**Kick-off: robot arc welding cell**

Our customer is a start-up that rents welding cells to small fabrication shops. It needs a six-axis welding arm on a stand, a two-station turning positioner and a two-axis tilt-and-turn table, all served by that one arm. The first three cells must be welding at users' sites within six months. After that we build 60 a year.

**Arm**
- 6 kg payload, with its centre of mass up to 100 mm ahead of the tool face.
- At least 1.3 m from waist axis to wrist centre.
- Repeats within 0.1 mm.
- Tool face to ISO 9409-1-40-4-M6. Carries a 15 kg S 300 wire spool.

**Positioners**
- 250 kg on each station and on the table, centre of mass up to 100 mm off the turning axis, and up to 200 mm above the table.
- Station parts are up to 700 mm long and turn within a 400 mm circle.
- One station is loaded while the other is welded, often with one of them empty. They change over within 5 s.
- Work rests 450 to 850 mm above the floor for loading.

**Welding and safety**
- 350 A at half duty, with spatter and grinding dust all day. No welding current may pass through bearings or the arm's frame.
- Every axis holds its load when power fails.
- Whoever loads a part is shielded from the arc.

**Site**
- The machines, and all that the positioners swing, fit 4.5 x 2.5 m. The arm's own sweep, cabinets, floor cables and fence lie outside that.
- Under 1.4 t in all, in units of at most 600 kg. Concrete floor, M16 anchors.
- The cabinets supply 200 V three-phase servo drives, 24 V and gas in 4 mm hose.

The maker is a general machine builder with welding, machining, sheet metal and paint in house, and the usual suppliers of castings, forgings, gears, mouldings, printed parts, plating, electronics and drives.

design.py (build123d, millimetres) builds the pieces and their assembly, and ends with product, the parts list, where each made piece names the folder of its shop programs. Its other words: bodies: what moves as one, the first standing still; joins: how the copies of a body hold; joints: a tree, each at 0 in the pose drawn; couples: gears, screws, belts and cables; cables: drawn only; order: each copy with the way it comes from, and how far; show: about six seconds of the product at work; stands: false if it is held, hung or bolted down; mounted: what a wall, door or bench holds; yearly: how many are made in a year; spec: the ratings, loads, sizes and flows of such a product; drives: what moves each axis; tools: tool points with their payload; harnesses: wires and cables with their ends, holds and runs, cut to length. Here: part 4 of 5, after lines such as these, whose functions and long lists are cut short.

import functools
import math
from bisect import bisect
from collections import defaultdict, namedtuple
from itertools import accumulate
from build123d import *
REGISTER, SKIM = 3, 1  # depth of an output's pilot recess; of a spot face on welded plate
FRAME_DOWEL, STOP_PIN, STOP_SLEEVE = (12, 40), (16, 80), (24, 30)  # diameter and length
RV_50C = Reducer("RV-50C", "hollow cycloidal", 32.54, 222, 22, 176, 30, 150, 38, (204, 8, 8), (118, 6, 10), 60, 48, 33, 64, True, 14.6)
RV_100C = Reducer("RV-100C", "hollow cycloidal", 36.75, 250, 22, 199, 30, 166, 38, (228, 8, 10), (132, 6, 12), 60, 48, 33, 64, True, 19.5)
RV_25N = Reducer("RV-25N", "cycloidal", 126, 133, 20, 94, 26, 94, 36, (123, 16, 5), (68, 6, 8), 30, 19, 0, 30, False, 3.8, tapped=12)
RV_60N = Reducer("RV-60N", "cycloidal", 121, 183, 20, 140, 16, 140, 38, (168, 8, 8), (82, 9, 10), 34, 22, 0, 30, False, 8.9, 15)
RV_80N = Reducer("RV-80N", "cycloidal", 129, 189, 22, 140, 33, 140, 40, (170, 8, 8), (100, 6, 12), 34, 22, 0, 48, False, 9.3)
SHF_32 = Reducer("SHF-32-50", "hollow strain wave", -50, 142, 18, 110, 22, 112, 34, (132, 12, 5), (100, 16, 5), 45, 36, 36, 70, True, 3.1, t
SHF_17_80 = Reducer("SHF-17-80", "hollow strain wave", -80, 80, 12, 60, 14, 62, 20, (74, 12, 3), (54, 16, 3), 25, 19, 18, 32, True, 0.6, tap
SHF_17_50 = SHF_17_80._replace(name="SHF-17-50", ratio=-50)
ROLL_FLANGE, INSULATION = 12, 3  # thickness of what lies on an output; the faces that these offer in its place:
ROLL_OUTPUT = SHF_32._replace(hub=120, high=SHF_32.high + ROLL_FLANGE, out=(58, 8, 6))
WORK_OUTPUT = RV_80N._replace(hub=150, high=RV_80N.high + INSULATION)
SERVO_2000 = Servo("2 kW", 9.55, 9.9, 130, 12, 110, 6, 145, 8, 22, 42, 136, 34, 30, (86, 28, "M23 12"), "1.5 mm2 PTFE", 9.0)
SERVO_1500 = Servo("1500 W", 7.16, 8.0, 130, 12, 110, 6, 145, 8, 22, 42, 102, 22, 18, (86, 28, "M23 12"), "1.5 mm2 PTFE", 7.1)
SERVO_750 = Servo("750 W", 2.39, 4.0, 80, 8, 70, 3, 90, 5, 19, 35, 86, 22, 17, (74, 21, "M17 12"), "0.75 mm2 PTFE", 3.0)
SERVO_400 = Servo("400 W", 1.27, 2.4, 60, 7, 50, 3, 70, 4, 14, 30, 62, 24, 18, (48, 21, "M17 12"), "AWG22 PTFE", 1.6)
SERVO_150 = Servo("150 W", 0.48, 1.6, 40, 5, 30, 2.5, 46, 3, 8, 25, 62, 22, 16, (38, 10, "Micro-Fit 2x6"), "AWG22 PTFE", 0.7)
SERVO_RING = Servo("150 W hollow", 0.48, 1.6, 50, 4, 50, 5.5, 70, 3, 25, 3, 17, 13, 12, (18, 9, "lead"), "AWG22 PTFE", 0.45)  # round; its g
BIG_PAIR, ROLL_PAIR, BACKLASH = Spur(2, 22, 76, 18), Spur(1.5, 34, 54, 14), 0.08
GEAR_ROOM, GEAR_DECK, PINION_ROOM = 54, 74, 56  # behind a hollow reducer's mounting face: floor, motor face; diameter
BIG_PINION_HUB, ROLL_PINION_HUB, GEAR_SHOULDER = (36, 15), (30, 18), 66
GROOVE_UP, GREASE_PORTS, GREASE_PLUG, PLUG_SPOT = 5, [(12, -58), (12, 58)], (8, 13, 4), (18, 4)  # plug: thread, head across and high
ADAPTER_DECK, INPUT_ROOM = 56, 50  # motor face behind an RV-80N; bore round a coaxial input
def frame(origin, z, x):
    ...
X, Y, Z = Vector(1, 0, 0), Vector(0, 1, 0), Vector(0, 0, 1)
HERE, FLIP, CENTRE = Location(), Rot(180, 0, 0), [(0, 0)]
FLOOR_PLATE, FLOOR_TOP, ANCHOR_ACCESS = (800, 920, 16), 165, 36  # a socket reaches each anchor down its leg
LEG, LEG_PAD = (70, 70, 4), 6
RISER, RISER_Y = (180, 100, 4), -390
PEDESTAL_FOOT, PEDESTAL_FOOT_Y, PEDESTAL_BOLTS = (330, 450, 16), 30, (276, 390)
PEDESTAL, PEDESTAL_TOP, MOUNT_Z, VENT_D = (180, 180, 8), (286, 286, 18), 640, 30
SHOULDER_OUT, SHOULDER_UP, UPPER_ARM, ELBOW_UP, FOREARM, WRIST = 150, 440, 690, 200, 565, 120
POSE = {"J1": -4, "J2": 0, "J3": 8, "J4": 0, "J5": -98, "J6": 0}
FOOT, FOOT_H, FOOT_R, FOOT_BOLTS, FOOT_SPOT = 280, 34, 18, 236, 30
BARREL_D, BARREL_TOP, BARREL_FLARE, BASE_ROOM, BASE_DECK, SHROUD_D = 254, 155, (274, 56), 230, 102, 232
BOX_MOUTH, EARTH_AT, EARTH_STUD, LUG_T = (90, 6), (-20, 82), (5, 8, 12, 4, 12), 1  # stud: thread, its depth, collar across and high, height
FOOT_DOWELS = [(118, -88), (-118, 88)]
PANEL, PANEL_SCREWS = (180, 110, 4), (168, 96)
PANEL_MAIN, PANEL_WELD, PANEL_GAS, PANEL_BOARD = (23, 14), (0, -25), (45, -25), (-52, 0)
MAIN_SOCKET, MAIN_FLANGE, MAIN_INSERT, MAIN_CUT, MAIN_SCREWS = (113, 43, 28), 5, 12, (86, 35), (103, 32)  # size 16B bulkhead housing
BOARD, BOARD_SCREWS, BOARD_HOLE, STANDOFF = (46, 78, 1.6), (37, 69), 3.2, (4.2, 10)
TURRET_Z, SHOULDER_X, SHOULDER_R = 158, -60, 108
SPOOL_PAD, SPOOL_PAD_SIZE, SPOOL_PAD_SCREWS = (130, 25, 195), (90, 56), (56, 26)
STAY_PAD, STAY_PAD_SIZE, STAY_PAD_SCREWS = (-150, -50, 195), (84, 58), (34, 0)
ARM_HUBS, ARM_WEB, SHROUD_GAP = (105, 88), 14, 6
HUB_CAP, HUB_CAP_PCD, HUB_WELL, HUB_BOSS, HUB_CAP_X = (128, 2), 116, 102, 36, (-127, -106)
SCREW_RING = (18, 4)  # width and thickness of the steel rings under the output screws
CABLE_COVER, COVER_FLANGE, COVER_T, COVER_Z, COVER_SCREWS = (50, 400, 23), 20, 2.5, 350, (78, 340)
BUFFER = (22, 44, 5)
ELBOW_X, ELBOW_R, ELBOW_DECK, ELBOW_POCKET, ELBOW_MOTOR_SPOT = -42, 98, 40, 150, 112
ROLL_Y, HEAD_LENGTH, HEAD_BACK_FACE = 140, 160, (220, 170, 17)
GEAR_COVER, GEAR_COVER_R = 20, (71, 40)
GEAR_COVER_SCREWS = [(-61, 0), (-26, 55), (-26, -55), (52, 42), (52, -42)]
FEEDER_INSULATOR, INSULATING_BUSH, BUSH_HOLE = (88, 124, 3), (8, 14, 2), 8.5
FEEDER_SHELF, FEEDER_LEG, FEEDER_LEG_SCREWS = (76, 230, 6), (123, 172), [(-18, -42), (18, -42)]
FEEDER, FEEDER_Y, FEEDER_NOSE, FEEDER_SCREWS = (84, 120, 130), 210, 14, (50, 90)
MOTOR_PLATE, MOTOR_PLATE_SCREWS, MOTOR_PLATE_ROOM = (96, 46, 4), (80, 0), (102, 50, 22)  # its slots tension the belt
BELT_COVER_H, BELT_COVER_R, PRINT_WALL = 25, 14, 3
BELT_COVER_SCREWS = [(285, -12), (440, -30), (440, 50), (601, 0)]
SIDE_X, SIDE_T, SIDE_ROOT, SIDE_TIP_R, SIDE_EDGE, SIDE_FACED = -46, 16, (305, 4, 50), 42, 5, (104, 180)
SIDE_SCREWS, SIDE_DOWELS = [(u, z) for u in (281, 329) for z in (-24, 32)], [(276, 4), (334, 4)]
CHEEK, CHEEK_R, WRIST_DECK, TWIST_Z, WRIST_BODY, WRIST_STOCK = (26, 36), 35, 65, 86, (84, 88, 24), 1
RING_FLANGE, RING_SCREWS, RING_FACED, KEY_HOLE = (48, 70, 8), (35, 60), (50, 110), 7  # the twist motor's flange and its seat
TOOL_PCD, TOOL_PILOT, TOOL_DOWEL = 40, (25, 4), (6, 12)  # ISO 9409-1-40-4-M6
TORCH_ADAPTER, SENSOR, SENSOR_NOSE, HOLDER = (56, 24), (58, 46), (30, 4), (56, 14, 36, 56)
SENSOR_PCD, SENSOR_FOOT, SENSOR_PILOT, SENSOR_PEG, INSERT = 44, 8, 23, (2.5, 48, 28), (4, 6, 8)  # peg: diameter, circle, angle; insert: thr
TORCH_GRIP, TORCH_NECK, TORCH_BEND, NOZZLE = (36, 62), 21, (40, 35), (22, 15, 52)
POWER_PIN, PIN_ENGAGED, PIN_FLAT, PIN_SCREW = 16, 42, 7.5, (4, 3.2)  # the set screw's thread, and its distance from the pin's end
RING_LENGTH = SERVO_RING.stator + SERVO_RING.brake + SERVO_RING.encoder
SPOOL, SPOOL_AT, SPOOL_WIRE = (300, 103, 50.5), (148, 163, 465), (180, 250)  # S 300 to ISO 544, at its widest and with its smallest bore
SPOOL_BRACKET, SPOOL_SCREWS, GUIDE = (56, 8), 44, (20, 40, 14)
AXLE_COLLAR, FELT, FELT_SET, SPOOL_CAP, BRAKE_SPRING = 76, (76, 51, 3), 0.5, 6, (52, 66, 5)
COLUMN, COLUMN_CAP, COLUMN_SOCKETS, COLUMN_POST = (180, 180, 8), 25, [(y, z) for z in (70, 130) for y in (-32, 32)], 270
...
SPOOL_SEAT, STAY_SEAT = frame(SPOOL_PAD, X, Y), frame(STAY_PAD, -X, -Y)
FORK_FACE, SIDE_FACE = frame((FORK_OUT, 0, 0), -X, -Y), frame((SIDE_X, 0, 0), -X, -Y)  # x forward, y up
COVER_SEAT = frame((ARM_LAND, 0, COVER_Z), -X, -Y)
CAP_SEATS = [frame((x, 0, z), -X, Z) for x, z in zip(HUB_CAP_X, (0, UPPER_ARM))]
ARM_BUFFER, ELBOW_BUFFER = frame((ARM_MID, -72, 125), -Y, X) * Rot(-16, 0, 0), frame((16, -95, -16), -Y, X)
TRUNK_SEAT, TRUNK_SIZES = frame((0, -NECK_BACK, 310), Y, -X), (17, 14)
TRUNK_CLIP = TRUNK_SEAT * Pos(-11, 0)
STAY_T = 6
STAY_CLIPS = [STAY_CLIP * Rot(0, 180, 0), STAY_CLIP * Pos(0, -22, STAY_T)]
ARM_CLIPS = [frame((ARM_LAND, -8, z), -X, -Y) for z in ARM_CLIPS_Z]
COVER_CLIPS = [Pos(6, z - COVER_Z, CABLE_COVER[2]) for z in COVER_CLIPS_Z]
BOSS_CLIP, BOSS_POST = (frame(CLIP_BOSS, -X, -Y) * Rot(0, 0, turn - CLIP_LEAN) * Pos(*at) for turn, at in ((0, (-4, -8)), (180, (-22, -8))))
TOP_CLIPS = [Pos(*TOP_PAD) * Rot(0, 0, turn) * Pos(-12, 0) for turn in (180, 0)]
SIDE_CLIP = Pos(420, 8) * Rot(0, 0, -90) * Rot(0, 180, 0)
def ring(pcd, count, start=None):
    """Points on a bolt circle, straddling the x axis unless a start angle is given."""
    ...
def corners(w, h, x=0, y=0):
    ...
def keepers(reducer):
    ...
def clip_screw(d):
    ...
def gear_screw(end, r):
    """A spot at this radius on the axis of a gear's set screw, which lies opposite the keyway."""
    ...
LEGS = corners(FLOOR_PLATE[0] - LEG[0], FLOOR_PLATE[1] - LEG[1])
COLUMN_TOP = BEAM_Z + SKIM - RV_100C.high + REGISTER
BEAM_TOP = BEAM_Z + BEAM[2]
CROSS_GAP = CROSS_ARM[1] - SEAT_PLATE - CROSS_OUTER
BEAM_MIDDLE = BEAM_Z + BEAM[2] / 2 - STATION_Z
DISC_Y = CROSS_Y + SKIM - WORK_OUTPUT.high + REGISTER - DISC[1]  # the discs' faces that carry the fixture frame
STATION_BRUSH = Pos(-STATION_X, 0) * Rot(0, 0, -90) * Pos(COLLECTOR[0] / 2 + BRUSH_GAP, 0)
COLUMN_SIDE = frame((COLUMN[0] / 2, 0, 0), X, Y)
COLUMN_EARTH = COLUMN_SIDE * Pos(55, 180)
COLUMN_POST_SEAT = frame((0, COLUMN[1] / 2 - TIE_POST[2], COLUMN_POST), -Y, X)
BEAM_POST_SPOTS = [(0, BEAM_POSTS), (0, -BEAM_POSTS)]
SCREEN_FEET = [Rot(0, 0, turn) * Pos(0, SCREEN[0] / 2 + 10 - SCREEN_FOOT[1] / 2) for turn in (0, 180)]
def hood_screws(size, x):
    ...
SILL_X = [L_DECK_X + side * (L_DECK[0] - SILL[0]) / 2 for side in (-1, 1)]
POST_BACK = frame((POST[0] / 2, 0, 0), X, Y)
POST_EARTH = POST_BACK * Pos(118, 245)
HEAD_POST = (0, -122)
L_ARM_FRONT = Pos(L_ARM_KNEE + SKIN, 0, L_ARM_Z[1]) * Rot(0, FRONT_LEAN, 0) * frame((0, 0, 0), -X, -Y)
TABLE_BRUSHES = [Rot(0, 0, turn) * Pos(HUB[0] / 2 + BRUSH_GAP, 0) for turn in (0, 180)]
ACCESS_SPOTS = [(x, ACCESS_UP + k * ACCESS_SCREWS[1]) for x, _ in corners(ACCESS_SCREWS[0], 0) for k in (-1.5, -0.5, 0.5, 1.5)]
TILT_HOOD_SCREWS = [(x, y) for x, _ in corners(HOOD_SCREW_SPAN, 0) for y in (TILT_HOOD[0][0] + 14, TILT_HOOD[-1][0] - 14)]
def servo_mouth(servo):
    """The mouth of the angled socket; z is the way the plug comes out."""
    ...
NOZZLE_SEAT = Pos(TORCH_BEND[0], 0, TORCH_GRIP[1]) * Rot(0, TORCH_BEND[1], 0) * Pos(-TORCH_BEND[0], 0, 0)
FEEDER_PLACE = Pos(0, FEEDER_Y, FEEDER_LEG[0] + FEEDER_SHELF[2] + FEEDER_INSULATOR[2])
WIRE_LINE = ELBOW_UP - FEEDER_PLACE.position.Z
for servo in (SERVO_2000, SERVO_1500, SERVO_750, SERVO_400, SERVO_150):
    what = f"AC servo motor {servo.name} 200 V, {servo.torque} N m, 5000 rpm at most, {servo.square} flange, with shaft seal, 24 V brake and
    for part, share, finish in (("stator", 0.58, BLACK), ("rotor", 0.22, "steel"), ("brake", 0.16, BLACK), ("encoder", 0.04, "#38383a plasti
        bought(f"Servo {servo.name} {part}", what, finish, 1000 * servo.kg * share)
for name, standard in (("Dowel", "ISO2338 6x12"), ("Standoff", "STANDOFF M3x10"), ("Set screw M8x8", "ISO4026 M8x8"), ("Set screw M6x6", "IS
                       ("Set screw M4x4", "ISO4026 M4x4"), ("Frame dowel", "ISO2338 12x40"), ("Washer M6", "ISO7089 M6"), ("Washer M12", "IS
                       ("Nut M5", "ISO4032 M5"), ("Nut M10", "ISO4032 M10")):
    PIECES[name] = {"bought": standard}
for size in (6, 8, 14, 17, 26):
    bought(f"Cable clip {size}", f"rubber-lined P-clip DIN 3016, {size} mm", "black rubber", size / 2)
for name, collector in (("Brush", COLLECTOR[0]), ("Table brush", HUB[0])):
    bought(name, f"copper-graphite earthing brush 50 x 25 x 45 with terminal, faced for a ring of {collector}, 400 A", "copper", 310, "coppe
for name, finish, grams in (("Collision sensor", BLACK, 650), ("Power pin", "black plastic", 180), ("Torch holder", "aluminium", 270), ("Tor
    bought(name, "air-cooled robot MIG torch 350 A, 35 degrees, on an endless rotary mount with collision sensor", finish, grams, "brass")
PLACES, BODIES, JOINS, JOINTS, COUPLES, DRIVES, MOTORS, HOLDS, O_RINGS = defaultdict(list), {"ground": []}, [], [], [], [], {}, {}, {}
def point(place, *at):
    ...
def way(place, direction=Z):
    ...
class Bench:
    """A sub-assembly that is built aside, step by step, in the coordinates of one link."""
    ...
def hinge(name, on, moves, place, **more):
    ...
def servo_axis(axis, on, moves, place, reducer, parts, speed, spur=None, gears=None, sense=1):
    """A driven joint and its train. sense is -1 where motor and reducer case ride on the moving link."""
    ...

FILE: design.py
def build_stand():
    stand, under = Bench("stand", "ground"), FLOOR_TOP - FLOOR_PLATE[2]
    top = stand.put("Floor plate", Pos(0, 0, under))
    for x, y in LEGS:
        leg = stand.put("Leg", Pos(x, y, LEG_PAD), -Z, weld=top)
        stand.put("Leg pad", Pos(x, y), -Z, weld=leg)
    stand.put("Riser", Pos(0, RISER_Y), -Z, weld=top)
    pedestal, foot_top = Bench("pedestal", "ground"), FLOOR_TOP + PEDESTAL_FOOT[2]
    foot = pedestal.put("Pedestal foot", Pos(0, PEDESTAL_FOOT_Y, FLOOR_TOP))
    tube = pedestal.put("Pedestal tube", Pos(0, 0, foot_top), weld=foot)
    cap = Pos(0, 0, MOUNT_Z - PEDESTAL_TOP[2])
    pedestal.dowels(cap, FOOT_DOWELS, pedestal.put("Pedestal top", cap, weld=tube))
    stand.take(pedestal, Z)
    stand.screws(Pos(0, PEDESTAL_FOOT_Y, foot_top), corners(*PEDESTAL_BOLTS), 16, 35)
    return stand


def build_waist():
    turret = Bench("turret", "turret", TURRET)
    casting = turret.put("Turret")
    turret.clip("neck", TRUNK_SIZES[0], TRUNK_CLIP)
    for tip in TURRET_STOPS:
        turret.put("Stop pin", tip, travel=60, press=casting)
    turret.tail_seal(J1_SEAT * Pos(0, 0, -GEAR_ROOM), "Tube seal", casting)
    *waist, wheel = turret.reducer("J1", RV_50C, J1_SEAT, "ground", POSE["J1"], gear="Centre gear")
    driver = turret.fit_motor("J1", SERVO_1500, J1_SEAT * OFFSET_MOTOR * Rot(0, 0, -90))
    servo_axis("J1", "ground", "turret", TURRET * J1_SEAT, RV_50C, waist, 175, BIG_PAIR, [driver, wheel], -1)
    turret.several("Grease plug", WAIST_PORTS, GREASE_PORTS)
    shoulder = turret.reducer("J2", RV_60N, J2_SEAT, "upper arm", POSE["J2"])
    shoulder.append(turret.fit_motor("J2", SERVO_1500, J2_MOTOR, RV_60N, RV_60N.high))
    servo_axis("J2", "turret", "upper arm", TURRET * J2_SEAT, RV_60N, shoulder, 175)
    turret.plugs(SHOULDER_PORTS)
    stay = Bench("cable stay", "turret", TURRET * STAY_SEAT)
    stay.put("Cable stay")
    for name, place in zip(("stay", "weld stay"), STAY_CLIPS):
        stay.clip(name, 14, place)
    turret.take(stay, -X)
    turret.screws(STAY_SEAT * Pos(0, 0, STAY_T), corners(*STAY_PAD_SCREWS), 8, 16)

    base = Bench("arm", "ground", BASE)
    casting = base.put("Base")
    for name, d, place in zip(("base", "weld base"), TRUNK_SIZES, BASE_POSTS):
        base.clip_post(name, d, place)
    base.put("Earth stud", EARTH_SEAT, travel=30)
    base.sealed_tube(RV_50C, J1_SEAT, casting)
    base.take(turret, Z)
    base.bolt_output(RV_50C, J1_SEAT, TURRET_Z - RV_50C.high - BASE_DECK)
    return base


def build_elbow():
    elbow = Bench("elbow", "elbow", ELBOW)
    elbow.put("Elbow")
    parts = elbow.reducer("J3", RV_25N, J3_SEAT, "upper arm", -POSE["J3"])
    elbow.face_seal(SERVO_750, J3_MOTOR)
    parts.append(elbow.fit_motor("J3", SERVO_750, J3_MOTOR, RV_25N, ELBOW_DECK))
    servo_axis("J3", "upper arm", "elbow", ELBOW * J3_SEAT, RV_25N, parts, 185, sense=-1)
    elbow.plugs(ELBOW_PORTS)

    cover = Bench("roll motor", "elbow", ELBOW * J4_COVER)
    cover.tail_seal(HERE, "Roll seal", cover.put("Gear cover"))
    cover.face_seal(SERVO_400, ROLL_MOTOR)
    cover.motor("J4", SERVO_400, ROLL_MOTOR, ROLL_PHASE)
    cover.bolt_motor(SERVO_400, ROLL_MOTOR)
    driver = cover.gear("J4", SERVO_400, "Roll pinion", ROLL_PINION, ROLL_PINION_HUB[1])
    cover.put("Set screw M8x8", ROLL_PINION * gear_screw(-ROLL_PINION_HUB[1], GEAR_COVER_R[1] - 0.5), travel=12)  # a plug, set with thread sealant
    *parts, wheel = elbow.reducer("J4", SHF_32, J4_SEAT, "forearm", POSE["J4"], gear="Roll gear")
    elbow.take(cover, Y)  # on liquid gasket
    elbow.screws(J4_COVER * Pos(0, 0, -GEAR_COVER / 2) * FLIP, GEAR_COVER_SCREWS, 5, 20)
    servo_axis("J4", "elbow", "forearm", ELBOW * J4_SEAT, SHF_32, parts, 330, ROLL_PAIR, [driver, wheel])
    for name, place in zip(("boss", "top", "weld top"), (BOSS_CLIP, *TOP_CLIPS)):
        elbow.clip(name, 14, place)
    elbow.clip_post("weld boss", 14, BOSS_POST)
    elbow.put("Buffer", ELBOW_BUFFER, travel=40)
    elbow.buttons(ELBOW_BUFFER * Pos(0, 0, BUFFER[2] - 1), CENTRE, 6, 10)
    return elbow


def build_wrist(arm):
    wrist = Bench("wrist", "wrist", YOKE)
    wrist.put("Wrist yoke")
    parts = wrist.reducer("J6", SHF_17_50, J6_SEAT, "flange", POSE["J6"])
    wrist.put("Tool flange", Pos(0, 0, WRIST), body="flange")
    wrist.bolt_output(SHF_17_50, J6_SEAT, (WRIST - TWIST_Z - SHF_17_50.high) / 2, "flange")
    pin = wrist.put("Wrist pin", frame((-CHEEK[1], 0, 0), -X, Z), press="Wrist yoke-1")
    bearing = frame((SIDE_X, 0, 0), -X, Z)
    wrist.step([wrist.copy("Pin bearing outer", bearing, "forearm"), wrist.copy("Pin bearing inner", bearing, press=pin)], -X, 40)
    arm.take(wrist, -X)

    arm.base, arm.body = YOKE, "wrist"
    arm.bolt_output(SHF_17_80, J5_OUT, CHEEK[1] - CHEEK[0] - REGISTER - SHF_17_80.out[2])
    motor = [arm.copy(f"Servo {SERVO_RING.name} {part}", J6_MOTOR) for part in ("stator", "brake", "encoder")]
    rotor = arm.copy(f"Servo {SERVO_RING.name} rotor", J6_MOTOR * Rot(0, 0, -90), "J6 input", glue=parts[2])
    arm.step([*motor, rotor], -Z, 150)
    arm.screws(J6_MOTOR * Pos(0, 0, -SERVO_RING.plate) * FLIP, corners(*RING_SCREWS), SERVO_RING.m, 10)
    MOTORS["J6"] = (SERVO_RING, motor[0], rotor, YOKE * J6_MOTOR)
    servo_axis("J6", "wrist", "flange", YOKE * J6_SEAT, SHF_17_50, parts, 600)


def build_forearm(arm):
    fore = Bench("forearm", "forearm", FORE)
    casting = fore.put("Forearm")
    fore.put("Roll tube", J4_OUT * Pos(0, 0, ROLL_OUTPUT.high), Y, press=casting)
    arm.base, arm.body = FORE, "forearm"
    arm.put("Roll flange", J4_OUT * Pos(0, 0, SHF_32.high))
    arm.bolt_output(SHF_32, J4_OUT, ROLL_FLANGE / 2)
    arm.take(fore, -Y)
    arm.screws(J4_OUT * Pos(0, 0, ROLL_OUTPUT.high + ARM_WEB), ring(*ROLL_OUTPUT.out[:2]), ROLL_OUTPUT.out[2], ARM_WEB + ROLL_FLANGE)
    parts = arm.reducer("J5", SHF_17_80, J5_SEAT, "wrist", POSE["J5"])
    motor, place = Bench("bend motor", "forearm", FORE), J5_MOTOR * Rot(0, 0, -90)
    motor.put("Motor plate", J5_MOTOR)
    rotor = motor.motor("J5", SERVO_150, place)
    motor.bolt_motor(SERVO_150, place)
    arm.take(motor, X)
    arm.screws(J5_MOTOR * Pos(0, 0, MOTOR_PLATE[2]), corners(*MOTOR_PLATE_SCREWS), 4, 10)
    arm.belt_stage("J5", J5_SEAT, parts[2], place, rotor, "Bend belt")
    servo_axis("J5", "forearm", "wrist", FORE * J5_SEAT, SHF_17_80, parts, 360)
    arm.put("Bend belt cover", FORK_FACE, X)
    arm.screws(FORK_FACE * Pos(0, 0, -BELT_COVER_R) * FLIP, [(u, -z) for u, z in BELT_COVER_SCREWS], 4, 20)
    build_wrist(arm)

    arm.base, arm.body = FORE, "forearm"
    for u, z in SIDE_DOWELS:
        arm.put("Dowel", SIDE_FACE * Pos(u, z, -TOOL_DOWEL[1] / 2), travel=30, press=casting)
    side = Bench("fork plate", "forearm", FORE * SIDE_FACE)
    side.put("Fork plate")
    side.clip("prong", 6, SIDE_CLIP)
    arm.take(side, -X)
    arm.screws(SIDE_FACE * Pos(0, 0, SIDE_T / 2), SIDE_SCREWS, 6, 16)


def build_welding_gear(arm):
    arm.base, arm.body = TOOL, "flange"
    arm.put("Dowel", Pos(*ring(TOOL_PCD, 1, 45)[0], -TOOL_DOWEL[1] / 2), travel=30, press="Tool flange-1")
    arm.put("Torch adapter")
    arm.washered(Pos(0, 0, TORCH_ADAPTER[1]), ring(TOOL_PCD, 4, 0), 25)
    arm.several("Thread insert", Pos(0, 0, TORCH_ADAPTER[1] - INSERT[2]), ring(SENSOR_PCD, 4))
    sensor, holder, neck = (Pos(0, 0, z) for z in accumulate((TORCH_ADAPTER[1], SENSOR[1] + SENSOR_NOSE[1], HOLDER[3])))
    arm.step([arm.copy("Collision sensor", sensor), arm.copy("Power pin", sensor, "wrist"), arm.copy("Torch holder", holder), arm.copy("Torch neck", neck),
              arm.copy("Gas nozzle", neck * NOZZLE_SEAT)], Z, 200)
    arm.screws(sensor * Pos(0, 0, SENSOR_FOOT), ring(SENSOR_PCD, 4), INSERT[0], SENSOR_FOOT + INSERT[2])
    arm.steps[-1]["travel"] = SENSOR[1] + HOLDER[3] + TORCH_GRIP[1] / 2  # down the holder and the sensor's housing
    arm.base, arm.body = YOKE, "wrist"
    arm.put("Set screw M4x4", J6_MOTOR * PIN_SCREW_SEAT * Pos(0, 0, PIN_SCREW[0]), travel=25)

    arm.base, arm.body = ELBOW, "elbow"
    feeder, leg = Bench("feeder", "elbow", ELBOW), Pos(0, HEAD_LENGTH + GEAR_COVER - ROLL_Y, ELBOW_UP)
    feeder.put("Feeder bracket", leg)
    shelf = FEEDER_PLACE * Pos(0, 0, -FEEDER_INSULATOR[2])
    under = shelf * Pos(0, 0, -FEEDER_SHELF[2]) * FLIP
    feeder.put("Feeder insulator", shelf)
    feeder.put("Wire feeder", FEEDER_PLACE)
    feeder.several("Insulating bush", under, corners(*FEEDER_SCREWS))
    feeder.screws(under * Pos(0, 0, INSULATING_BUSH[2]), corners(*FEEDER_SCREWS), 6, 20)
    arm.take(feeder, Y)
    arm.screws(leg * frame((0, FEEDER_SHELF[2], 0), Y, -X), FEEDER_LEG_SCREWS, 6, 16)

    arm.base, arm.body = TURRET, "turret"
    bracket, reel = Bench("spool bracket", "turret", TURRET), frame(SPOOL_AT, X, Y)
    root = frame((SPOOL_PAD[0], *SPOOL_AT[1:]), X, Y)
    bracket.put("Spool bracket", Pos(*SPOOL_PAD))
    bracket.put("Spool axle", root * Pos(0, 0, SPOOL_BRACKET[1]))
    bracket.screws(root * FLIP, ring(SPOOL_SCREWS - 8, 4), 6, 20)
    bracket.put("Liner guide", GUIDE_SEAT)
    bracket.put("Fitting nut", GUIDE_SEAT * Pos(0, 0, -SPOOL_BRACKET[1]) * FLIP, travel=20)
    arm.take(bracket, X)
    arm.screws(SPOOL_SEAT * Pos(0, 0, SPOOL_BRACKET[1]), corners(*SPOOL_PAD_SCREWS), 8, 20)
    arm.put("Brake spring", reel * Pos(0, 0, FELT_SET - FELT[2] - BRAKE_SPRING[2]))
    felt = arm.put("Brake felt", reel * Pos(0, 0, FELT_SET - FELT[2]))
    spool, _ = arm.step([arm.copy("Spool", reel, "spool"), arm.copy("Wire coil", reel * Pos(0, 0, 4), "spool")], X, 200)
    arm.put("Brake felt", reel * Pos(0, 0, SPOOL[1] - FELT_SET))
    cap = reel * Pos(0, 0, SPOOL[1] + FELT[2] - FELT_SET)
    arm.put("Spool cap", cap)
    arm.put("Thumb screw", cap * Pos(0, 0, SPOOL_CAP), travel=40)
    hinge("spool", "turret", "spool", TURRET * reel, holds_by=[felt, spool])

def build_arm():
    arm = build_waist()
    arm.base, arm.body = ARM, "upper arm"
    link = Bench("upper arm", "upper arm", ARM)
    casting = link.put("Upper arm")
    for tip in ARM_STOPS:
        link.put("Stop pin", tip, travel=60, press=casting)
    arm.take(link, -X)
    arm.put("Shoulder ring", J2_OUT * Pos(0, 0, RV_60N.high + ARM_WEB), travel=40)
    arm.bolt_output(RV_60N, J2_OUT, ARM_WEB + SCREW_RING[1])
    arm.take(build_elbow(), X)
    arm.put("Elbow ring", J3_OUT * Pos(0, 0, RV_25N.high + ARM_WEB), travel=40)
    arm.bolt_output(RV_25N, J3_OUT, ARM_WEB + SCREW_RING[1])
    for cap in CAP_SEATS:
        arm.put("Hub cap", cap, travel=20)
        arm.buttons(cap * Pos(0, 0, HUB_CAP[1]), ring(HUB_CAP_PCD, 4), 4, 8)
    for name, place in zip(("arm low", "arm high"), ARM_CLIPS):
        arm.clip(name, 14, place, 10)
    arm.put("Buffer", ARM_BUFFER, travel=40)
    arm.buttons(ARM_BUFFER * Pos(0, 0, BUFFER[2] - 1), CENTRE, 6, 12)
    build_forearm(arm)
    build_welding_gear(arm)

    arm.base, arm.body = ARM, "upper arm"
    cover = Bench("cable cover", "upper arm", ARM * COVER_SEAT)
    cover.put("Cable cover")
    for name, place in zip(("weld low", "weld high"), COVER_CLIPS):
        cover.clip(name, 14, place, 10)
        cover.several("Nut M5", place * Pos(0, 0, -COVER_T) * FLIP, clip_screw(14))
    arm.take(cover, -X)
    arm.buttons(COVER_SEAT * Pos(0, 0, COVER_T), corners(*COVER_SCREWS), 4, 10)

    arm.base, arm.body = BASE, "ground"
    arm.put("Nut M5", EARTH_SEAT * Pos(0, 0, EARTH_STUD[3] + LUG_T), travel=20)
    panel, t = Bench("connector panel", "ground", BASE * PANEL_SEAT), PANEL[2]
    sheet = panel.put("Connector panel")
    for at in corners(*BOARD_SCREWS, *PANEL_BOARD):
        panel.put("Standoff", Pos(*at, t) * FLIP, Z, 20, press=sheet)
    panel.put("Battery board", board := Pos(*PANEL_BOARD, t - STANDOFF[1]) * Rot(0, 180, 0), travel=60)
    panel.buttons(board * Pos(0, 0, BOARD[2]), corners(*BOARD_SCREWS), 3, 6)
    panel.put("Main socket", Pos(*PANEL_MAIN, t), travel=60)
    panel.screws(Pos(*PANEL_MAIN, t + MAIN_FLANGE), corners(*MAIN_SCREWS), 4, 10)
    for piece, nut, at in (("Weld socket", "Socket nut", PANEL_WELD), ("Gas fitting", "Fitting nut", PANEL_GAS)):
        panel.put(piece, Pos(*at, t), travel=60)
        panel.put(nut, Pos(*at) * FLIP, travel=60)
    arm.take(panel, Y)
    arm.buttons(PANEL_SEAT * Pos(0, 0, t), corners(*PANEL_SCREWS), 5, 10)
    return arm


def build_hood(name, kind, size, base):
    hood = Bench(name, "beam", base)
    wrap = hood.put(f"{kind} wrap")
    for side in (-1, 1):
        hood.put(f"{kind} side", frame((side * (size[1] / 2 - HOOD_T), 0, 0), side * X, side * Y), weld=wrap)
    return hood


def coaxial_drive(bench, axis, place, driven, speed):
    """An RV-80N in front of a plate, and the adapter and servo behind it."""
    adapter = Bench(f"{axis} adapter", bench.body, bench.base * place)
    adapter.put("Motor adapter")
    adapter.plugs(GALLERIES)
    for mouth, _ in GALLERY_PORTS:
        adapter.put("Grease plug", mouth, travel=20)
    bench.take(adapter, way(place, -Z), 300)
    bench.screws(place * Pos(0, 0, -ADAPTER_DECK) * FLIP, keepers(RV_80N), 6, 50)  # snug, until the reducer's pilot has centred it
    parts = bench.reducer(axis, RV_80N, place, driven, wall=SEAT_PLATE - SKIM)
    parts.append(bench.fit_motor(axis, SERVO_2000, place * Pos(0, 0, -ADAPTER_DECK), RV_80N, ADAPTER_DECK))
    servo_axis(axis, bench.body, driven, bench.base * place, RV_80N, parts, speed)


def bolt_work(bench, place, web, body, *pieces):
    """What carries the work lies on an insulator, and its screws in sleeves; each piece comes with its height over the insulator."""
    bench.put("Output insulator", place * Pos(0, 0, RV_80N.high), body=body)
    names = [bench.put(piece, place * Pos(0, 0, WORK_OUTPUT.high) * over, body=body) for piece, over in pieces]
    bench.sleeved(place * Pos(0, 0, WORK_OUTPUT.high + web), ring(*RV_80N.out[:2]), web + INSULATION + 21, body)
    return names[0]


def hollow_drive(bench, axis, place, other, sense):
    """An RV-100C in front of a plate, and the gear case and servo behind it."""
    case = Bench(f"{axis} gear case", bench.body, bench.base * place)
    case.tail_seal(Pos(0, 0, -GEAR_ROOM), "Tube seal", case.put("Gear case"))
    case.several("Grease plug", CASE_BACK, GREASE_PORTS)
    bench.take(case, way(place, -Z))
    bench.screws(place * CASE_BACK, keepers(RV_100C), 6, 65)  # snug, until the reducer's pilot has centred it
    *parts, wheel = bench.reducer(axis, RV_100C, place, other, wall=SEAT_PLATE - SKIM, gear="Centre gear")
    driver = bench.fit_motor(axis, SERVO_2000, place * OFFSET_MOTOR * Rot(0, 0, -90 * sense))
    servo_axis(axis, *(bench.body, other)[::sense], bench.base * place, RV_100C, parts, 50, BIG_PAIR, [driver, wheel], sense)


CROSS_FACE, CROSS_BACK = frame((0, CROSS_Y, STATION_Z), -Y, X), frame((0, CROSS_Y + CROSS_ARM[1], STATION_Z), Y, -X)


def build_cross_arm(axis, base, driven, idling):
    arm, middle = Bench(f"{axis} cross arm", "beam", base), CROSS_Y + SEAT_PLATE + CROSS_GAP / 2
    face = arm.put("Cross arm face", CROSS_FACE)
    rim = [arm.put("Cross arm strip", frame((0, middle, STATION_Z + side * (CROSS_ARM[2] / 2 - BOX_PLATE)), side * Z, X), weld=face) for side in (-1, 1)]
    rim += [arm.put("Cross arm end", frame((side * (CROSS_ARM[0] / 2 - BOX_PLATE), middle, STATION_Z), side * X, Y), weld=[face, *rim]) for side in (-1, 1)]
    arm.put("Cross arm back", CROSS_BACK * Pos(0, 0, -CROSS_OUTER), weld=rim)
    coaxial_drive(arm, axis, STATION_SEAT * Rot(0, 0, 90), driven, 50)
    drive = bolt_work(arm, STATION_SEAT * Rot(0, 0, 90), DISC[1] - REGISTER - SLEEVE_SINK[1], driven, ("Drive disc", Pos(0, 0, -REGISTER) * Rot(0, 0, -90)))
    arm.dowels(CROSS_FACE * Pos(0, BEAM_MIDDLE, BEAM_FLANGE_T - FRAME_DOWEL[1]), corners(BEAM_BOLTS[0], 0), face)
    arm.brush_holder(CROSS_FACE * STATION_BRUSH)
    idler = Bench(f"{axis} idler", idling, base * frame((-STATION_X, DISC_Y, STATION_Z), Y, -X))
    shaft = idler.put("Idler shaft")
    idle = idler.put("Idler disc", comes=-Z, weld=shaft)  # pressed on first; the weld fills the shaft's bevel and is dressed flush
    idler.put("Collector", Pos(0, 0, DISC[1]), press=shaft)
    arm.take(idler, -Y)
    arm.put("Bearing insulator", CROSS_BACK * Pos(STATION_X, 0), travel=100)
    pillow = CROSS_BACK * Pos(STATION_X, 0, INSULATION)
    arm.step([arm.copy("Idler housing", pillow), arm.copy("Idler insert", pillow * Pos(0, 0, 1), idling)], Y, 100)
    arm.sleeved(pillow * Pos(0, 0, PILLOW[1]), corners(PILLOW_BOLTS, PILLOW_BOLTS), PILLOW[1] + INSULATION + CROSS_OUTER + 1)
    return arm, arm.brush("Brush", CROSS_FACE * STATION_BRUSH), (drive, idle)


def build_h_frame():
    h = Bench("H-frame", "ground", H_FRAME)
    column = h.put("Column", weld=h.put("Column foot"))
    cap = h.put("Column cap", Pos(0, 0, COLUMN_TOP), weld=column)
    guard = h.sealed_tube(RV_100C, H1_SEAT, cap)

    beam = Bench("beam", "beam", H_FRAME)
    floor = beam.put("Beam floor", Pos(0, 0, BEAM_Z))
    sides = [beam.put("Beam side", frame((side * (BEAM[0] / 2 - BOX_PLATE), 0, (BEAM_Z + SEAT_PLATE + BEAM_TOP - BOX_PLATE) / 2), side * X, Y), weld=floor) for side in (-1, 1)]
    top = beam.put("Beam top", Pos(0, 0, BEAM_TOP - BOX_PLATE), weld=sides)
    flanges = [frame((0, side * BEAM[1] / 2, BEAM_Z + BEAM[2] / 2), side * Y, X) for side in (1, -1)]
    for name, (x, y) in zip(("far", "near"), BEAM_POST_SPOTS):
        beam.clip_post(name, 8, Pos(x, y, BEAM_Z + SEAT_PLATE) * Rot(0, 0, 180 * (y < 0)), lead=14)
        beam.detour(0, y, 0)
    for place in flanges:
        beam.put("Beam flange", place, weld=[floor, top, *sides])
    hollow_drive(beam, "H1", H1_SEAT, "ground", -1)
    beam.post("H1", Pos(*LOOP_POST_AT, BEAM_Z + SEAT_PLATE), (9, -9, LOOP_POST[1] - 12), (-11, -5, LOOP_POST[1] - 24), 170, "Loop post")
    h.take(beam, Z)
    h.put("Tube liner", H1_SEAT * LINER_SEAT, Z, press=guard)
    h.bolt_output(RV_100C, H1_SEAT, COLUMN_CAP - REGISTER)
    h.clip_post("column", 14, COLUMN_POST_SEAT, True, lead=14)
    h.detour(0, 0, -COLUMN_TOP)
    leads, discs = [], []

    h.body = "beam"
    ends = (("H2", HERE, "station A", "station B"), ("H3", Rot(0, 0, 180), "station B", "station A"))
    for (axis, turn, driven, idling), flange in zip(ends, flanges):
        arm, lead, pair = build_cross_arm(axis, H_FRAME * turn, driven, idling)
        leads.append(lead)
        discs.append(pair)
        h.take(arm, way(flange))
        h.screws(flange * FLIP, corners(*BEAM_BOLTS), 16, 40)
    for (axis, turn, driven, _), (drive, _), (_, idle) in zip(ends, discs, discs[::-1]):
        fixture = Bench(f"{axis} fixture frame", driven, H_FRAME * turn * Pos(STATION_X, 0, STATION_Z - RAIL[1] / 2))
        bars = [frame((0, side * DISC_Y, 0), -side * Y, X) for side in (1, -1)]
        first = fixture.put("Fixture bar", bars[0])
        rails = [fixture.put("Fixture rail", frame((x, 0, 0), -Y, X), weld=first) for x, _ in corners(FIXTURE_W - RAIL[0], 0)]
        fixture.put("Fixture bar", bars[1], -Y, weld=rails)
        h.take(fixture, Z)
        for bar, carrier in zip(bars, (drive, idle)):
            end = turn * Pos(STATION_X, 0, STATION_Z - RAIL[1] / 2) * bar
            h.dowels(end * Pos(0, 0, -FRAME_DOWEL[1] / 2), [(x, 0) for x, _ in DISC_DOWELS], carrier, driven)
            h.screws(end * Pos(0, 0, END_BAR), [(x, 0) for x, _ in DISC_SCREWS], 12, 60, body=driven)
        insert = turn * Rot(0, 0, 180) * CROSS_BACK * Pos(STATION_X, 0, INSULATION + 1)  # the idler shaft slides in its bearing until the frame is in
        h.put("Set screw M8x8", insert * radial(IDLER_D / 2 + 8, 0, PILLOW_SET_Z), travel=12, body=driven)
    sockets = h.sockets("Column panel", COLUMN_SIDE, COLUMN_WINDOW, COLUMN_SOCKETS)

    for axis, turn, _, _ in ends:
        back = turn * CROSS_BACK
        for kind, size, x in (("Motor hood", MOTOR_HOOD, -STATION_X), ("Bearing cap", CAP_HOOD, STATION_X)):
            h.take(build_hood(f"{axis} {kind.lower()}", kind, size, H_FRAME * back * Pos(x, 0)), way(back))
            h.buttons(back * Pos(0, 0, HOOD_T), hood_screws(size, x), 6, 12)
        h.put("Oval cover", back)
        h.buttons(back * Pos(0, 0, HOOD_T), OVAL_SCREWS, 6, 12)
    place = Pos(0, CENTRE_HOOD_Y, BEAM_TOP + CENTRE_RING[2])
    hood = Bench("centre hood", "beam", H_FRAME * place)
    seams = [hood.put("Centre hood ring", Pos(0, 0, -CENTRE_RING[2]))]
    for turn in (0, 180):
        seams.append(hood.put("Centre hood half", Rot(0, 0, turn), weld=seams))
    hood.put("Centre hood lid", Pos(0, 0, CENTRE_HOOD[2]), weld=seams[1:])
    h.take(hood, Z)
    h.buttons(place, corners(*CENTRE_RING_SCREWS), 6, 12)

    screen, low, tube = Bench("screen", "beam", H_FRAME), BEAM_TOP + SCREEN_FOOT[2], SCREEN_TUBE[0]
    rail = screen.put("Screen rail", frame((0, -SCREEN[0] / 2, SCREEN[1] - tube / 2), Y, X))
    posts = [screen.put("Screen post", Pos(0, side * (SCREEN[0] - tube) / 2, low), -Z, weld=rail) for side in (1, -1)]
    strut = screen.put("Screen strut", Pos(0, 0, SCREEN_CUT[2]), -Z, weld=rail)
    sheet = screen.put("Screen sheet", frame((-tube / 2 - SCREEN_T, 0, low), X, Y), -X, weld=[rail, strut, *posts])  # stitch welded
    for foot, post in zip(SCREEN_FEET, posts):
        screen.put("Screen foot", Pos(0, 0, BEAM_TOP) * foot, -Z, weld=[post, sheet])
    h.take(screen, Z)
    for foot in SCREEN_FEET:
        h.screws(Pos(0, 0, low) * foot, SCREEN_SCREWS, 8, 16)
    return h, sockets, leads


def build_cradle():
    cradle, (low, high) = Bench("cradle", "cradle", L_FRAME), L_ARM_Z
    back = cradle.put("Cradle back", frame((L_ARM_BACK, 0, TILT_Z), X, Y))
    deck = cradle.put("Cradle deck", Pos(0, 0, high), -X, weld=back)
    web = cradle.put("Cradle rib", frame((L_RIB_X, 0, (low + SKIN + high - SEAT_PLATE) / 2), X, Y), -Z, weld=deck)
    floor = cradle.put("Cradle floor", Pos(0, 0, low), -Z, weld=[back, web])
    nose = cradle.put("Cradle nose", comes=-X, weld=deck)
    front = cradle.put("Cradle front", L_ARM_FRONT, Z, weld=deck)
    far = cradle.put("Far cradle side", comes=Y, weld=[back, deck, web, floor, nose, front])
    cradle.put("Near cradle side", comes=-Y, weld=[back, deck, floor, nose, front, far])
    guard = cradle.sealed_tube(RV_100C, L1_SEAT, back)
    cradle.post("upright", Pos(L_POST_X, 0, high), (3, -9, 76), (11, 5, 64), 60)
    cradle.detour(-100, 0, 0)
    cradle.clip_post("cradle", 8, Pos(*CRADLE_POST, high - SEAT_PLATE) * FLIP * Rot(0, 0, 90), lead=26)
    cradle.detour(-CRADLE_POST[0], 0, 0)
    cradle.steps[-1]["path"].append([0, 0, low - high])
    coaxial_drive(cradle, "L2", L2_SEAT * Rot(0, 0, -90), "table", 70)
    for brush in TABLE_BRUSHES:
        cradle.brush_holder(Pos(0, 0, high) * brush)
    hub = HUB[3] - high + SKIM - WORK_OUTPUT.high
    bolt_work(cradle, L2_SEAT * Rot(0, 0, -90), hub + FACEPLATE[1] - SLEEVE_SINK[1], "table", ("Table hub", HERE), ("Faceplate", Pos(0, 0, hub)))
    return cradle, [cradle.brush("Table brush", Pos(0, 0, high) * brush) for brush in TABLE_BRUSHES], guard


def build_l_positioner():
    l, sill_z = Bench("L-positioner", "ground", L_FRAME), L_FOOT[2] + SILL[1] / 2
    deck = l.put("Base deck", Pos(L_DECK_X, 0, L_DECK_TOP - L_DECK[2]))
    sills = [l.put("Sill", frame((x, 0, sill_z), -Y, X), -Z, weld=deck) for x in SILL_X]
    rails = [l.put("Base rail", frame((L_DECK_X, side * (L_DECK[1] / 2 - L_RAIL_T), sill_z), side * Y, -side * X), weld=[deck, *sills]) for side in (-1, 1)]
    for x, _ in corners(FORK_SPAN, 0, L_DECK_X):
        l.put("Fork tube", frame((x, L_RAIL_T - L_DECK[1] / 2, FORK_Z), Y, X), -Z, weld=rails)
    for x, sill in zip(SILL_X, sills):
        l.put("Sill foot", Pos(x, 0), -Z, weld=sill)
    l.put("Middle foot", Pos(L_DECK_X, 0), -Z, weld=rails)
    post = l.put("Post", Pos(POST_X, 0), weld=deck)
    for side in (-1, 1):
        l.put("Gusset", frame((POST_X - POST[0] / 2, side * GUSSET_Y - GUSSET[2] / 2, L_DECK_TOP), Y, -X), Z - X, weld=[deck, post])
    middle = HEAD_X + HEAD[0] / 2
    floor = l.put("Head floor", Pos(middle, 0, POST_TOP), weld=post)
    for x, y in corners(RIB_SPAN, POST[1], POST_X):
        out = Y * math.copysign(1, y)
        l.put("Foot rib", frame((x, y, L_DECK_TOP), out.cross(Z), out) * Pos(0, 0, -BOX_PLATE / 2), out + Z, weld=[deck, post])
        l.put("Head rib", frame((x, y, POST_TOP), Z.cross(out), out) * Pos(0, 0, -BOX_PLATE / 2), out, weld=[floor, post])
    face = l.put("Head face", frame((HEAD_X, 0, TILT_Z), -X, -Y), weld=floor)
    rear = frame((HEAD_X + HEAD[0], 0, TILT_Z), X, Y)
    seams = [floor, face, l.put("Head back", rear * Pos(0, 0, -HEAD_BACK), weld=floor)]
    for side in (1, -1):
        seams.append(l.put("Head side", Pos(middle, 0, TILT_Z) * Rot(0, 0, 90 - 90 * side), side * Y, weld=seams))
    l.post("head", Pos(middle, 0, POST_TOP + HEAD_FLOOR) * Pos(*HEAD_POST), (10, 6, 60), (-5, 11, 48), 170)
    l.detour(HEAD[0], 20, 0)
    hollow_drive(l, "L1", L1_SEAT, "cradle", 1)
    cradle, leads, guard = build_cradle()
    l.take(cradle, -X)
    l.bolt_output(RV_100C, L1_SEAT, SEAT_PLATE - REGISTER, "cradle")
    l.steps[-1]["travel"] = L_ARM_BACK - L_ARM_KNEE + 60  # through the access opening
    l.put("Tube liner", L1_SEAT * LINER_SEAT, X, body="cradle", press=guard)
    sockets = l.sockets("Post panel", Pos(POST_X, 0) * POST_BACK, POST_WINDOW, POST_SOCKETS)

    l.put("Access cover", L_ARM_FRONT * Pos(0, 0, SKIN), travel=100, body="cradle")
    l.buttons(L_ARM_FRONT * Pos(0, 0, SKIN + HOOD_T), ACCESS_SPOTS, 6, 8, "cradle")
    under = Pos(0, 0, L_ARM_Z[0] - TABLE_RING[2])
    hood = Bench("table hood", "cradle", L_FRAME * under)
    rim = hood.put("Table hood ring")
    wrap = hood.put("Table hood wrap", comes=-Z, weld=rim)
    for side in (-1, 1):
        hood.put("Table hood side", frame((0, side * (TABLE_HOOD[1] - HOOD_T) / 2 + HOOD_T / 2, 0), -Y, X), side * Y, weld=[rim, wrap])
    l.take(hood, -Z, 100)
    l.buttons(under * FLIP, corners(*TABLE_RING_SCREWS), 6, 10, "cradle")
    hood = Bench("tilt hood", "ground", L_FRAME * rear)
    wrap = hood.put("Tilt hood wrap")
    hood.put("Far tilt hood side", comes=X, weld=wrap)
    hood.put("Near tilt hood side", comes=-X, weld=wrap)
    l.take(hood, X)
    l.buttons(rear * Pos(0, 0, HOOD_T), TILT_HOOD_SCREWS, 6, 12)
    return l, sockets, leads


CELL = Bench("cell", "ground")
CELL.take(build_stand(), Z)
CELL.put("Floor duct", Pos(0, RISER_Y - RISER[1] / 2), -Y, weld="Riser-1")
CELL.take(build_arm(), Z)
for foot_bolt in corners(FOOT_BOLTS, FOOT_BOLTS):
    CELL.screws(BASE * Pos(0, 0, FOOT_H), [foot_bolt], 16, 55)
    CELL.detour(foot_bolt[0], 0, 0)
H_BENCH, H_SOCKETS, H_LEADS = build_h_frame()
L_BENCH, L_SOCKETS, L_LEADS = build_l_positioner()
CELL.take(H_BENCH, Z)
CELL.take(L_BENCH, Z)
EARTH_SEATS = (H_FRAME * COLUMN_EARTH, L_FRAME * Pos(POST_X, 0) * POST_EARTH)
FRAME_EARTHS = [(CELL.put("Earth stud", place, travel=30), place * Pos(0, 0, EARTH_STUD[3])) for place in EARTH_SEATS]
for _, lug_seat in FRAME_EARTHS:
    CELL.put("Nut M5", lug_seat * Pos(0, 0, LUG_T), travel=20)

# ================================================================ wiring
WELD_CABLE, WELD_AMPS = "70 mm2 flex silicone black", 245  # 350 A at half duty
SOLDER_CUPS = ring(14, 6) + ring(5, 6)
ENCODER_CORES = (("5V", "red", 0.15), ("0V", "black", 0.15), ("SD+", "blue", 0.02), ("SD-", "violet", 0.02))
BATTERY_CORES = (("BAT+", "orange", 0.001), ("BAT-", "brown", 0.001))


def led(link, *spots):
    return [point(link, *spot) for spot in spots]


def end_at(on, by, place, **more):
    return {"on": on, "by": by, "at": point(place), "out": way(place), "row": way(place, X), **more}


def breakout(link, at, along):
    return {"at": point(link, *at), "along": way(link, Vector(*along).normalized())}


def braided(*via):
    return {"via": list(via), "cover": "braid"}


def sheathed(*via):
    """Where a hand or spatter reaches the wires, they lie in a closed sleeve of silicone on glass fibre."""
    return {"via": list(via), "cover": "sleeve"}


class Harness(dict):
    def __init__(self, name, after, ends, holds, runs, **breakouts):
        super().__init__(name=name, ends=ends, holds={**{hold: HOLDS[hold] for hold in holds}, **breakouts}, runs=runs, wires=[], cables=[], after=after)
        self.pins = defaultdict(int)

    def pin(self, end):
        self.pins[end] += 1
        return str(self.pins[end])

    def wire(self, net, start, end, size, amps):
        self["wires"].append([net, f"{start}.{self.pin(start)}", f"{end}.{self.pin(end)}", size, amps])

    def cable(self, kind, d, start, end, **more):
        self["cables"].append({"kind": kind, "d": d, "from": start, "to": end, **more})

    def servo(self, axis, source, cores=ENCODER_CORES, end=None):
        """Three phases and earth, the brake and the encoder, in one hybrid plug."""
        servo, stator, _, place = MOTORS[axis]
        self["ends"][motor := f"{axis} motor"] = end or end_at(stator, servo.socket[2], place * servo_mouth(servo), keyed="by the length of its branch")
        for phase, colour in (("U", "red"), ("V", "white"), ("W", "black"), ("PE", "green-yellow")):
            self.wire(f"{axis} {phase}", source, motor, f"{servo.wire} 600 V {colour}", servo.amps * (phase != "PE"))
        for pole, colour in (("+", "yellow"), ("-", "blue")):
            self.wire(f"{axis} BRAKE{pole}", source, motor, f"AWG26 PTFE {colour}", 0.8)
        self.cable(f"{len(cores)}x0.14 screened twisted-pair robot cable", {4: 3.8, 6: 4.4}[len(cores)], source, motor,
                   cores=[[f"{axis} {net}", self.pin(source), self.pin(motor), *rest] for net, *rest in cores])


PANEL_FRONT = BASE * PANEL_SEAT * Pos(0, 0, PANEL[2])


def feeder_end(by, x, z, proud=0, **more):
    return end_at("Wire feeder-1", by, ELBOW * FEEDER_PLACE * frame((x, -FEEDER[1] / 2 - proud, z), -Y, X), **more)


def arm_servo(harness, k, source, battery, end=None):
    harness.servo(f"J{k}", source, end=end)
    harness.wire(f"BAT{k}", battery, f"J{k} motor", "AWG26 PTFE red", 0.001)
    harness.wire("GND", battery, f"J{k} motor", "AWG26 PTFE black", 0.001)


TWIST_PLUG = FORE * frame((-32, -304, 0), Y, Z)  # an inline pair in the forearm's throat


def twist_lead():
    """The twist motor comes with this lead, and is unplugged in the forearm."""
    runs = [sheathed("plug", 112, "prong"), sheathed("prong", 215, *led(FORE, (-26, -480, 20), (-19, -545, 36)), "J6 motor")]
    lead = Harness("Twist lead", "Spool cap-1", {"plug": end_at("Forearm-1", SERVO_150.socket[2], TWIST_PLUG * FLIP, mates="Arm.J6 motor")}, ("prong",), runs)
    arm_servo(lead, 6, "plug", "plug", end_at(f"Servo {SERVO_RING.name} encoder-1", SERVO_RING.socket[2], YOKE * J6_MOTOR * servo_mouth(SERVO_RING), pitch=0.5))
    return lead


def arm_harness():
    ends = {"main": end_at("Connector panel-1", "heavy-duty 72", PANEL_FRONT * Pos(*PANEL_MAIN, -MAIN_INSERT) * FLIP, drawn="Main socket-1", amps=10),
            "gas": end_at("Gas fitting-1", "fitting", PANEL_FRONT * Pos(*PANEL_GAS, -GAS_FITTING[2]) * FLIP), "battery": {"board": "Battery board-1", "ref": "J1"},
            "feeder": feeder_end("M12 8", 22, 116), "valve": feeder_end("fitting", 0, 120),
            "earth": end_at("Earth stud-1", "ring M5", BASE * EARTH_SEAT * frame((0, 0, EARTH_STUD[3]), -Y, Z))}
    runs = [braided("main", 260, *led(BASE, (-30, 140, 70), (-52, 70, 55)), "base"), braided("battery", 290, "base"), ["gas", 272, "base"], ["main", 165, "earth"],
            sheathed("base", 440, *led(BASE, (-62, -52, 36), (-18, -42, 52), (-4, -6, 110), (8, 0, 230)), "neck"),
            sheathed("neck", 440, *led(TURRET, (-20, 2, 385), (-100, 70, 385), (-135, 170, 345), (-108, 222, 325)), "J1 motor"),
            sheathed("neck", 162, *led(TURRET, (28, -12, 370), (58, -10, 405)), "J2 motor"),
            sheathed("neck", 350, *led(TURRET, (-25, -8, 372), (-85, 8, 340), (-112, 22, 275), (-138, -12, 272)), "stay"),
            sheathed("stay", 345, *led(ARM, (-150, 20, 10)), "arm low"), sheathed("arm low", 367, "arm high"),
            sheathed("arm high", 380, *led(ELBOW, (-140, 10, 10)), "boss"),
            sheathed("boss", 295, *led(ELBOW, (-112, -112, 240), (-62, -122, 300), (0, -92, 302)), "top"),
            sheathed("top", 425, *led(ELBOW, (50, 35, 285), (104, 54, 238), (106, 85, 150), (82, 115, 70)), "J3 motor"),
            sheathed("top", 205, *led(ELBOW, (45, 35, 315), (95, 78, 315)), "J4 motor"),
            sheathed("top", 162, "feeder"), sheathed("top", 198, *led(ELBOW, (6, 50, 280)), "valve"),
            sheathed("top", 520, *led(ELBOW, (5, 70, 285), (0, 105, 245), (0, 60, 211), (0, -60, 209), (0, -175, 209)), "forearm"),
            ["forearm", 72, "J5 motor"], ["forearm", 88, "J6 motor"]]
    arm = Harness("Arm", "Spool cap-1", ends, ("base", "neck", "stay", "arm low", "arm high", "boss", "top"), runs, forearm=breakout(FORE, (0, -225, 12), Y))
    for k in range(1, 6):
        arm_servo(arm, k, "main", "battery")
    arm_servo(arm, 6, "main", "battery", end_at("Forearm-1", SERVO_150.socket[2], TWIST_PLUG, mates="Twist lead.plug", keyed="by the length of its branch"))
    for net, size, amps in (("FEED", "AWG22", 2), ("VALVE", "AWG26", 0.3), ("CRASH", "AWG26", 0.02)):
        arm.wire(f"{net}+", "main", "feeder", f"{size} PTFE orange", amps)
        arm.wire(f"{net}-", "main", "feeder", f"{size} PTFE grey", amps)
    arm.wire("PE", "main", "earth", "2.5 mm2 PTFE 600 V green-yellow", 0)
    arm.cable("PU hose 4x2.5", 4, "gas", "valve")
    return arm


def weld_harness():
    """The lead rises loose through J1 and arches over to the stay, so that 820 mm of it take the waist's turn."""
    ends = {"socket": end_at("Weld socket-1", "screw", PANEL_FRONT * Pos(*PANEL_WELD, -WELD_SOCKET[2]) * FLIP, amps=400, mm2=70), "stud": feeder_end("screw", -22, 116, amps=400, mm2=70)}
    runs = [["socket", 256, *led(BASE, (10, 130, 22), (65, 65, 30)), "weld base", 820, *led(BASE, (62, -56, 34), (14, -34, 48), (4, 8, 110), (-10, 0, 230)),
             *led(TURRET, (-14, -4, 310), (-60, 0, 385), (-125, 25, 360), (-155, 55, 290), (-164, 12, 255)), "weld stay", 410, *led(ARM, (-185, 20, 10)), "weld low", 319, "weld high",
             400, *led(ELBOW, (-185, -25, 0)), "weld boss", 345, *led(ELBOW, (-160, -138, 235), (-95, -146, 305), (-25, -105, 312)), "weld top", 194, "stud"]]
    weld = Harness("Welding current", "Spool cap-1", ends, [hold for hold in HOLDS if hold.startswith("weld")], runs)
    weld.wire("WELD+", "socket", "stud", WELD_CABLE, WELD_AMPS)
    return weld


def torch_harness():
    """Three copper ropes and the collision sensor's pair, laid round the wire's liner and the gas hose. It is threaded through J4, and then screwed to the power pin."""
    ends = {"outlet": feeder_end("mould", 0, WIRE_LINE, FEEDER_NOSE), "pin": end_at("Power pin-1", "fitting", YOKE * J6_MOTOR * Pos(0, 0, -RING_LENGTH) * FLIP, pitch=1, amps=350, mm2=50)}
    run = {"via": ["outlet", 775, *led(FORE, (0, 40, -5), (0, -175, -5), (0, -340, -14), (0, -470, 40), (0, -545, 50)), "pin"], "cover": "sleeve"}
    torch = Harness("Torch cable", "Spool cap-1", ends, (), [run])
    for _ in range(3):
        torch.wire("WELD+", "outlet", "pin", "16 mm2 flex silicone black", round(WELD_AMPS / 3))
    for pole in "+-":
        torch.wire(f"CRASH{pole}", "outlet", "pin", "AWG26 PTFE black", 0.02)
    torch.cable("wire liner hose 4.5x2, coated steel spiral", 4.5, "outlet", "pin")
    torch.cable("PU hose 4x2.5", 4, "outlet", "pin")
    return torch


def socket_ends(sockets, axes):
    """The plugs on a positioner's sockets; the last one is the welding return's."""
    plugs = [(axis, "M23 12", SOCKET) for axis in axes] + [("return", "mould", WELD_SOCKET)]
    return {name: end_at(socket, plug, place * Pos(0, 0, size[1])) for (name, plug, size), (socket, place) in zip(plugs, sockets)}


def positioner_harness(name, after, sockets, axes, holds, runs):
    ends = {f"{axis} in": end_at(socket, "solder", place * FLIP * Pos(0, 0, SOCKET[2]), pins={str(k): point(place, *at, -SOCKET[2]) for k, at in enumerate(SOLDER_CUPS, 1)})
            for axis, (socket, place) in zip(axes, sockets)}
    harness = Harness(name, after, ends, holds, runs)
    for axis in axes:
        harness.servo(axis, f"{axis} in", ENCODER_CORES + BATTERY_CORES)
    return harness


def return_harness(name, after, sockets, brushes, branch, holds, runs):
    """One lead, apart from the servos' wires, runs from a lug on the socket's stud through the hollow axis to a crimped and sleeved branch; either brush may take the whole current."""
    socket, place = sockets[-1]
    ends = {"lug": end_at(socket, "ring M10", place * frame((0, 0, -WELD_SOCKET[2]), Y, -Z)), "branch": {"by": "splice", **branch}, "brush 1": brushes[0], "brush 2": brushes[1]}
    harness = Harness(f"{name} return", after, ends, [f"return {hold}" for hold in holds], runs)
    harness["wires"] += [["WELD-", "branch.1", f"{end}.1", WELD_CABLE, WELD_AMPS] for end in ends if end != "branch"]
    return harness


def h_frame_harnesses():
    """Wires and lead rise loose through H1 and arch over under the hood, so that nearly a metre of each takes its half turn each way."""
    runs = [braided(end, long, "column") for end, long in (("H1 in", 290), ("H2 in", 285), ("H3 in", 230))]
    runs += [braided("column", 950, *led(H_FRAME, (8, 0, 430), (8, 0, 545), (28, -10, 760), (-30, 70, 850), (-92, 148, 800)), "H1"),
             braided("H1", 535, *led(H_FRAME, (-92, 60, 610), (-70, -70, 610), (40, -90, 620), (80, -40, 636)), "H1 motor"),
             braided("H1", 340, *led(H_FRAME, (-80, 165, 585), (5, 250, 550)), "far"),
             braided("H1", 600, *led(H_FRAME, (-85, 70, 580), (-70, -80, 570), (-22, -240, 545)), "near")]
    lead = [["lug", 195, "return column", 980, *led(H_FRAME, (-8, 0, 430), (-8, 0, 545), (-10, -24, 760), (-60, 60, 860), (-113, 152, 800)), "return H1",
             200, *led(H_FRAME, (-116, 135, 592)), "branch"],
            ["branch", 390, *led(H_FRAME, (-95, -80, 590), (-5, -220, 570)), "return near"],
            ["branch", 330, *led(H_FRAME, (-98, 110, 565), (-45, 200, 560)), "return far"]]
    for hold, axis, brush, link in (("far", "H2", "brush 1", H_FRAME), ("near", "H3", "brush 2", H_FRAME * Rot(0, 0, 180))):
        runs.append(braided(hold, 530, *led(link, (12, 490, 550), (80, 600, 575)), f"{axis} motor"))
        lead.append([f"return {hold}", 710, *led(link, (-10, 490, 560), (-80, 590, 520), (-290, 600, 440), (-375, 540, 435)), brush])
    name, after, holds, branch = "H-frame", "@H3 fixture frame", ("column", "H1", "far", "near"), {**breakout(H_FRAME, (-116, 25, 575), Y), "body": "beam"}
    return [positioner_harness(name, after, H_SOCKETS, ("H1", "H2", "H3"), holds, runs), return_harness(name, after, H_SOCKETS, H_LEADS, branch, holds, lead)]


def l_positioner_harnesses():
    """Wires and lead run loose from the head's floor round under the hood and through L1, so that nearly a metre of each takes its half turn each way."""
    runs = [braided(end, long, *led(L_FRAME, (620, y, 260), (640, -70, 430)), "head") for end, long, (y, _) in zip(("L1 in", "L2 in"), (450, 460), POST_SOCKETS)]
    runs += [braided("head", 300, *led(L_FRAME, (650, -60, 600), (670, 30, 585), (700, 72, 600)), "L1 motor"),
             sheathed("head", 900, *led(L_FRAME, (665, -104, 680), (720, -100, 830), (785, -70, 875), (815, -30, 845), (750, -8, 822), (620, -8, TILT_Z), (505, -8, TILT_Z)), "upright"),
             braided("upright", 360, *led(L_FRAME, (L_CABLE_HOLE[0] - 8, -10, 675), (400, -16, 622)), "cradle"), braided("cradle", 215, "L2 motor")]
    lead = [["lug", 410, *led(L_FRAME, (630, -70, 430)), "return head", 1000,
             *led(L_FRAME, (640, -102, 680), (680, -100, 860), (765, -55, 920), (820, 0, 865), (760, 7, 824), (620, 7, TILT_Z), (505, 7, TILT_Z)), "return upright",
             235, *led(L_FRAME, (L_CABLE_HOLE[0] - 6, 6, 675), (425, 6, 612)), "branch", 130, "return cradle"],
            ["return cradle", 160, *led(L_FRAME, (150, 0, 620)), "brush 1"],
            ["return cradle", 520, *led(L_FRAME, (110, 60, 585), (0, 98, 580), (-100, 65, 590), (-132, 10, 630)), "brush 2"]]
    name, after, holds, branch = "L-positioner", "Tube liner-2", ("head", "upright", "cradle"), {**breakout(L_FRAME, (360, 2, 602), X), "body": "cradle"}
    return [positioner_harness(name, after, L_SOCKETS, ("L1", "L2"), holds, runs), return_harness(name, after, L_SOCKETS, L_LEADS, branch, holds, lead)]

def floor_cables(name, link, ends, cables, lengths, *route, earth=None):
    """The cables that go on over the floor to controller and welding supply, tied and spiral-wrapped by turns; the last end takes the welding cable."""
    *laid, last = [breakout(link, *spot) for spot in route]
    stops = [f"floor {k}" for k in range(1, len(route))]
    away = {"by": "open", "at": last["at"], "out": list(-Vector(*last["along"]))}
    runs = [[end, long, stops[0]] for end, long in zip(ends, lengths)]
    runs += [{"via": list(run), "cover": "spiral" if k % 2 else "ties"} for k, run in enumerate(zip(stops, lengths[len(ends):], stops[1:] + ["away"]))]
    harness = Harness(name, FRAME_EARTHS[-1][0], {**ends, "away": away}, (), runs, **dict(zip(stops, laid)))
    for end, (kind, d, amps) in zip(ends, cables):
        harness.cable(kind, d, end, "away", amps=amps)
    harness.wire("WELD+" if link is HERE else "WELD-", list(ends)[-1], "away", WELD_CABLE, WELD_AMPS)
    if earth:
        stud, place, long = earth
        harness["ends"]["earth"] = end_at(stud, "ring M5", place * frame((0, 0, 0), X, Z))
        runs.append(["earth", long, stops[0]])
        harness.wire("PE", "earth", "away", "6 mm2 flex green-yellow", 0)
    return harness


def supply_cables():
    servo = ("hybrid servo cable, black", 12, SERVO_2000.amps)
    arm = {"main": end_at("Main socket-1", "heavy-duty 72", PANEL_FRONT * Pos(*PANEL_MAIN, MAIN_SOCKET[2]), amps=10),
           "gas": end_at("Gas fitting-1", "fitting", PANEL_FRONT * Pos(*PANEL_GAS, GAS_FITTING[1])), "weld": end_at("Weld socket-1", "mould", PANEL_FRONT * Pos(*PANEL_WELD, WELD_SOCKET[1]))}
    h, l = (socket_ends(sockets, axes) for sockets, axes in ((H_SOCKETS, ("H1", "H2", "H3")), (L_SOCKETS, ("L1", "L2"))))
    return [floor_cables("Arm supply", HERE, arm, [("robot connection cable, black", 20, SERVO_1500.amps), ("PU hose 4x2.5", 4, 0)], (275, 295, 280, 641, 370, 277),
                         ((0, 440, 520), (0, 0.1, -1)), ((60, 720, 20), (0.25, 1, 0)), ((200, 1060, 20), (0.7, 1, 0)), ((400, 1250, 20), (1, 0.7, 0))),
            floor_cables("H-frame supply", H_FRAME, h, [servo] * 3, (350, 280, 370, 320, 445, 385, 422),
                         ((250, 250, 22), (-0.35, 1, 0)), ((160, 680, 20), (0.2, 1, 0)), ((360, 1000, 20), (1, 0.9, 0)), ((700, 1250, 20), (1, 0.7, 0)), earth=(*FRAME_EARTHS[0], 340)),
            floor_cables("L-positioner supply", L_FRAME, l, [servo] * 2, (400, 330, 300, 375, 370),
                         ((850, 190, 25), (-0.3, 1, -0.1)), ((790, 560, 18), (-0.2, 1, 0)), ((650, 900, 18), (-0.6, 1, 0)), earth=(*FRAME_EARTHS[1], 340))]
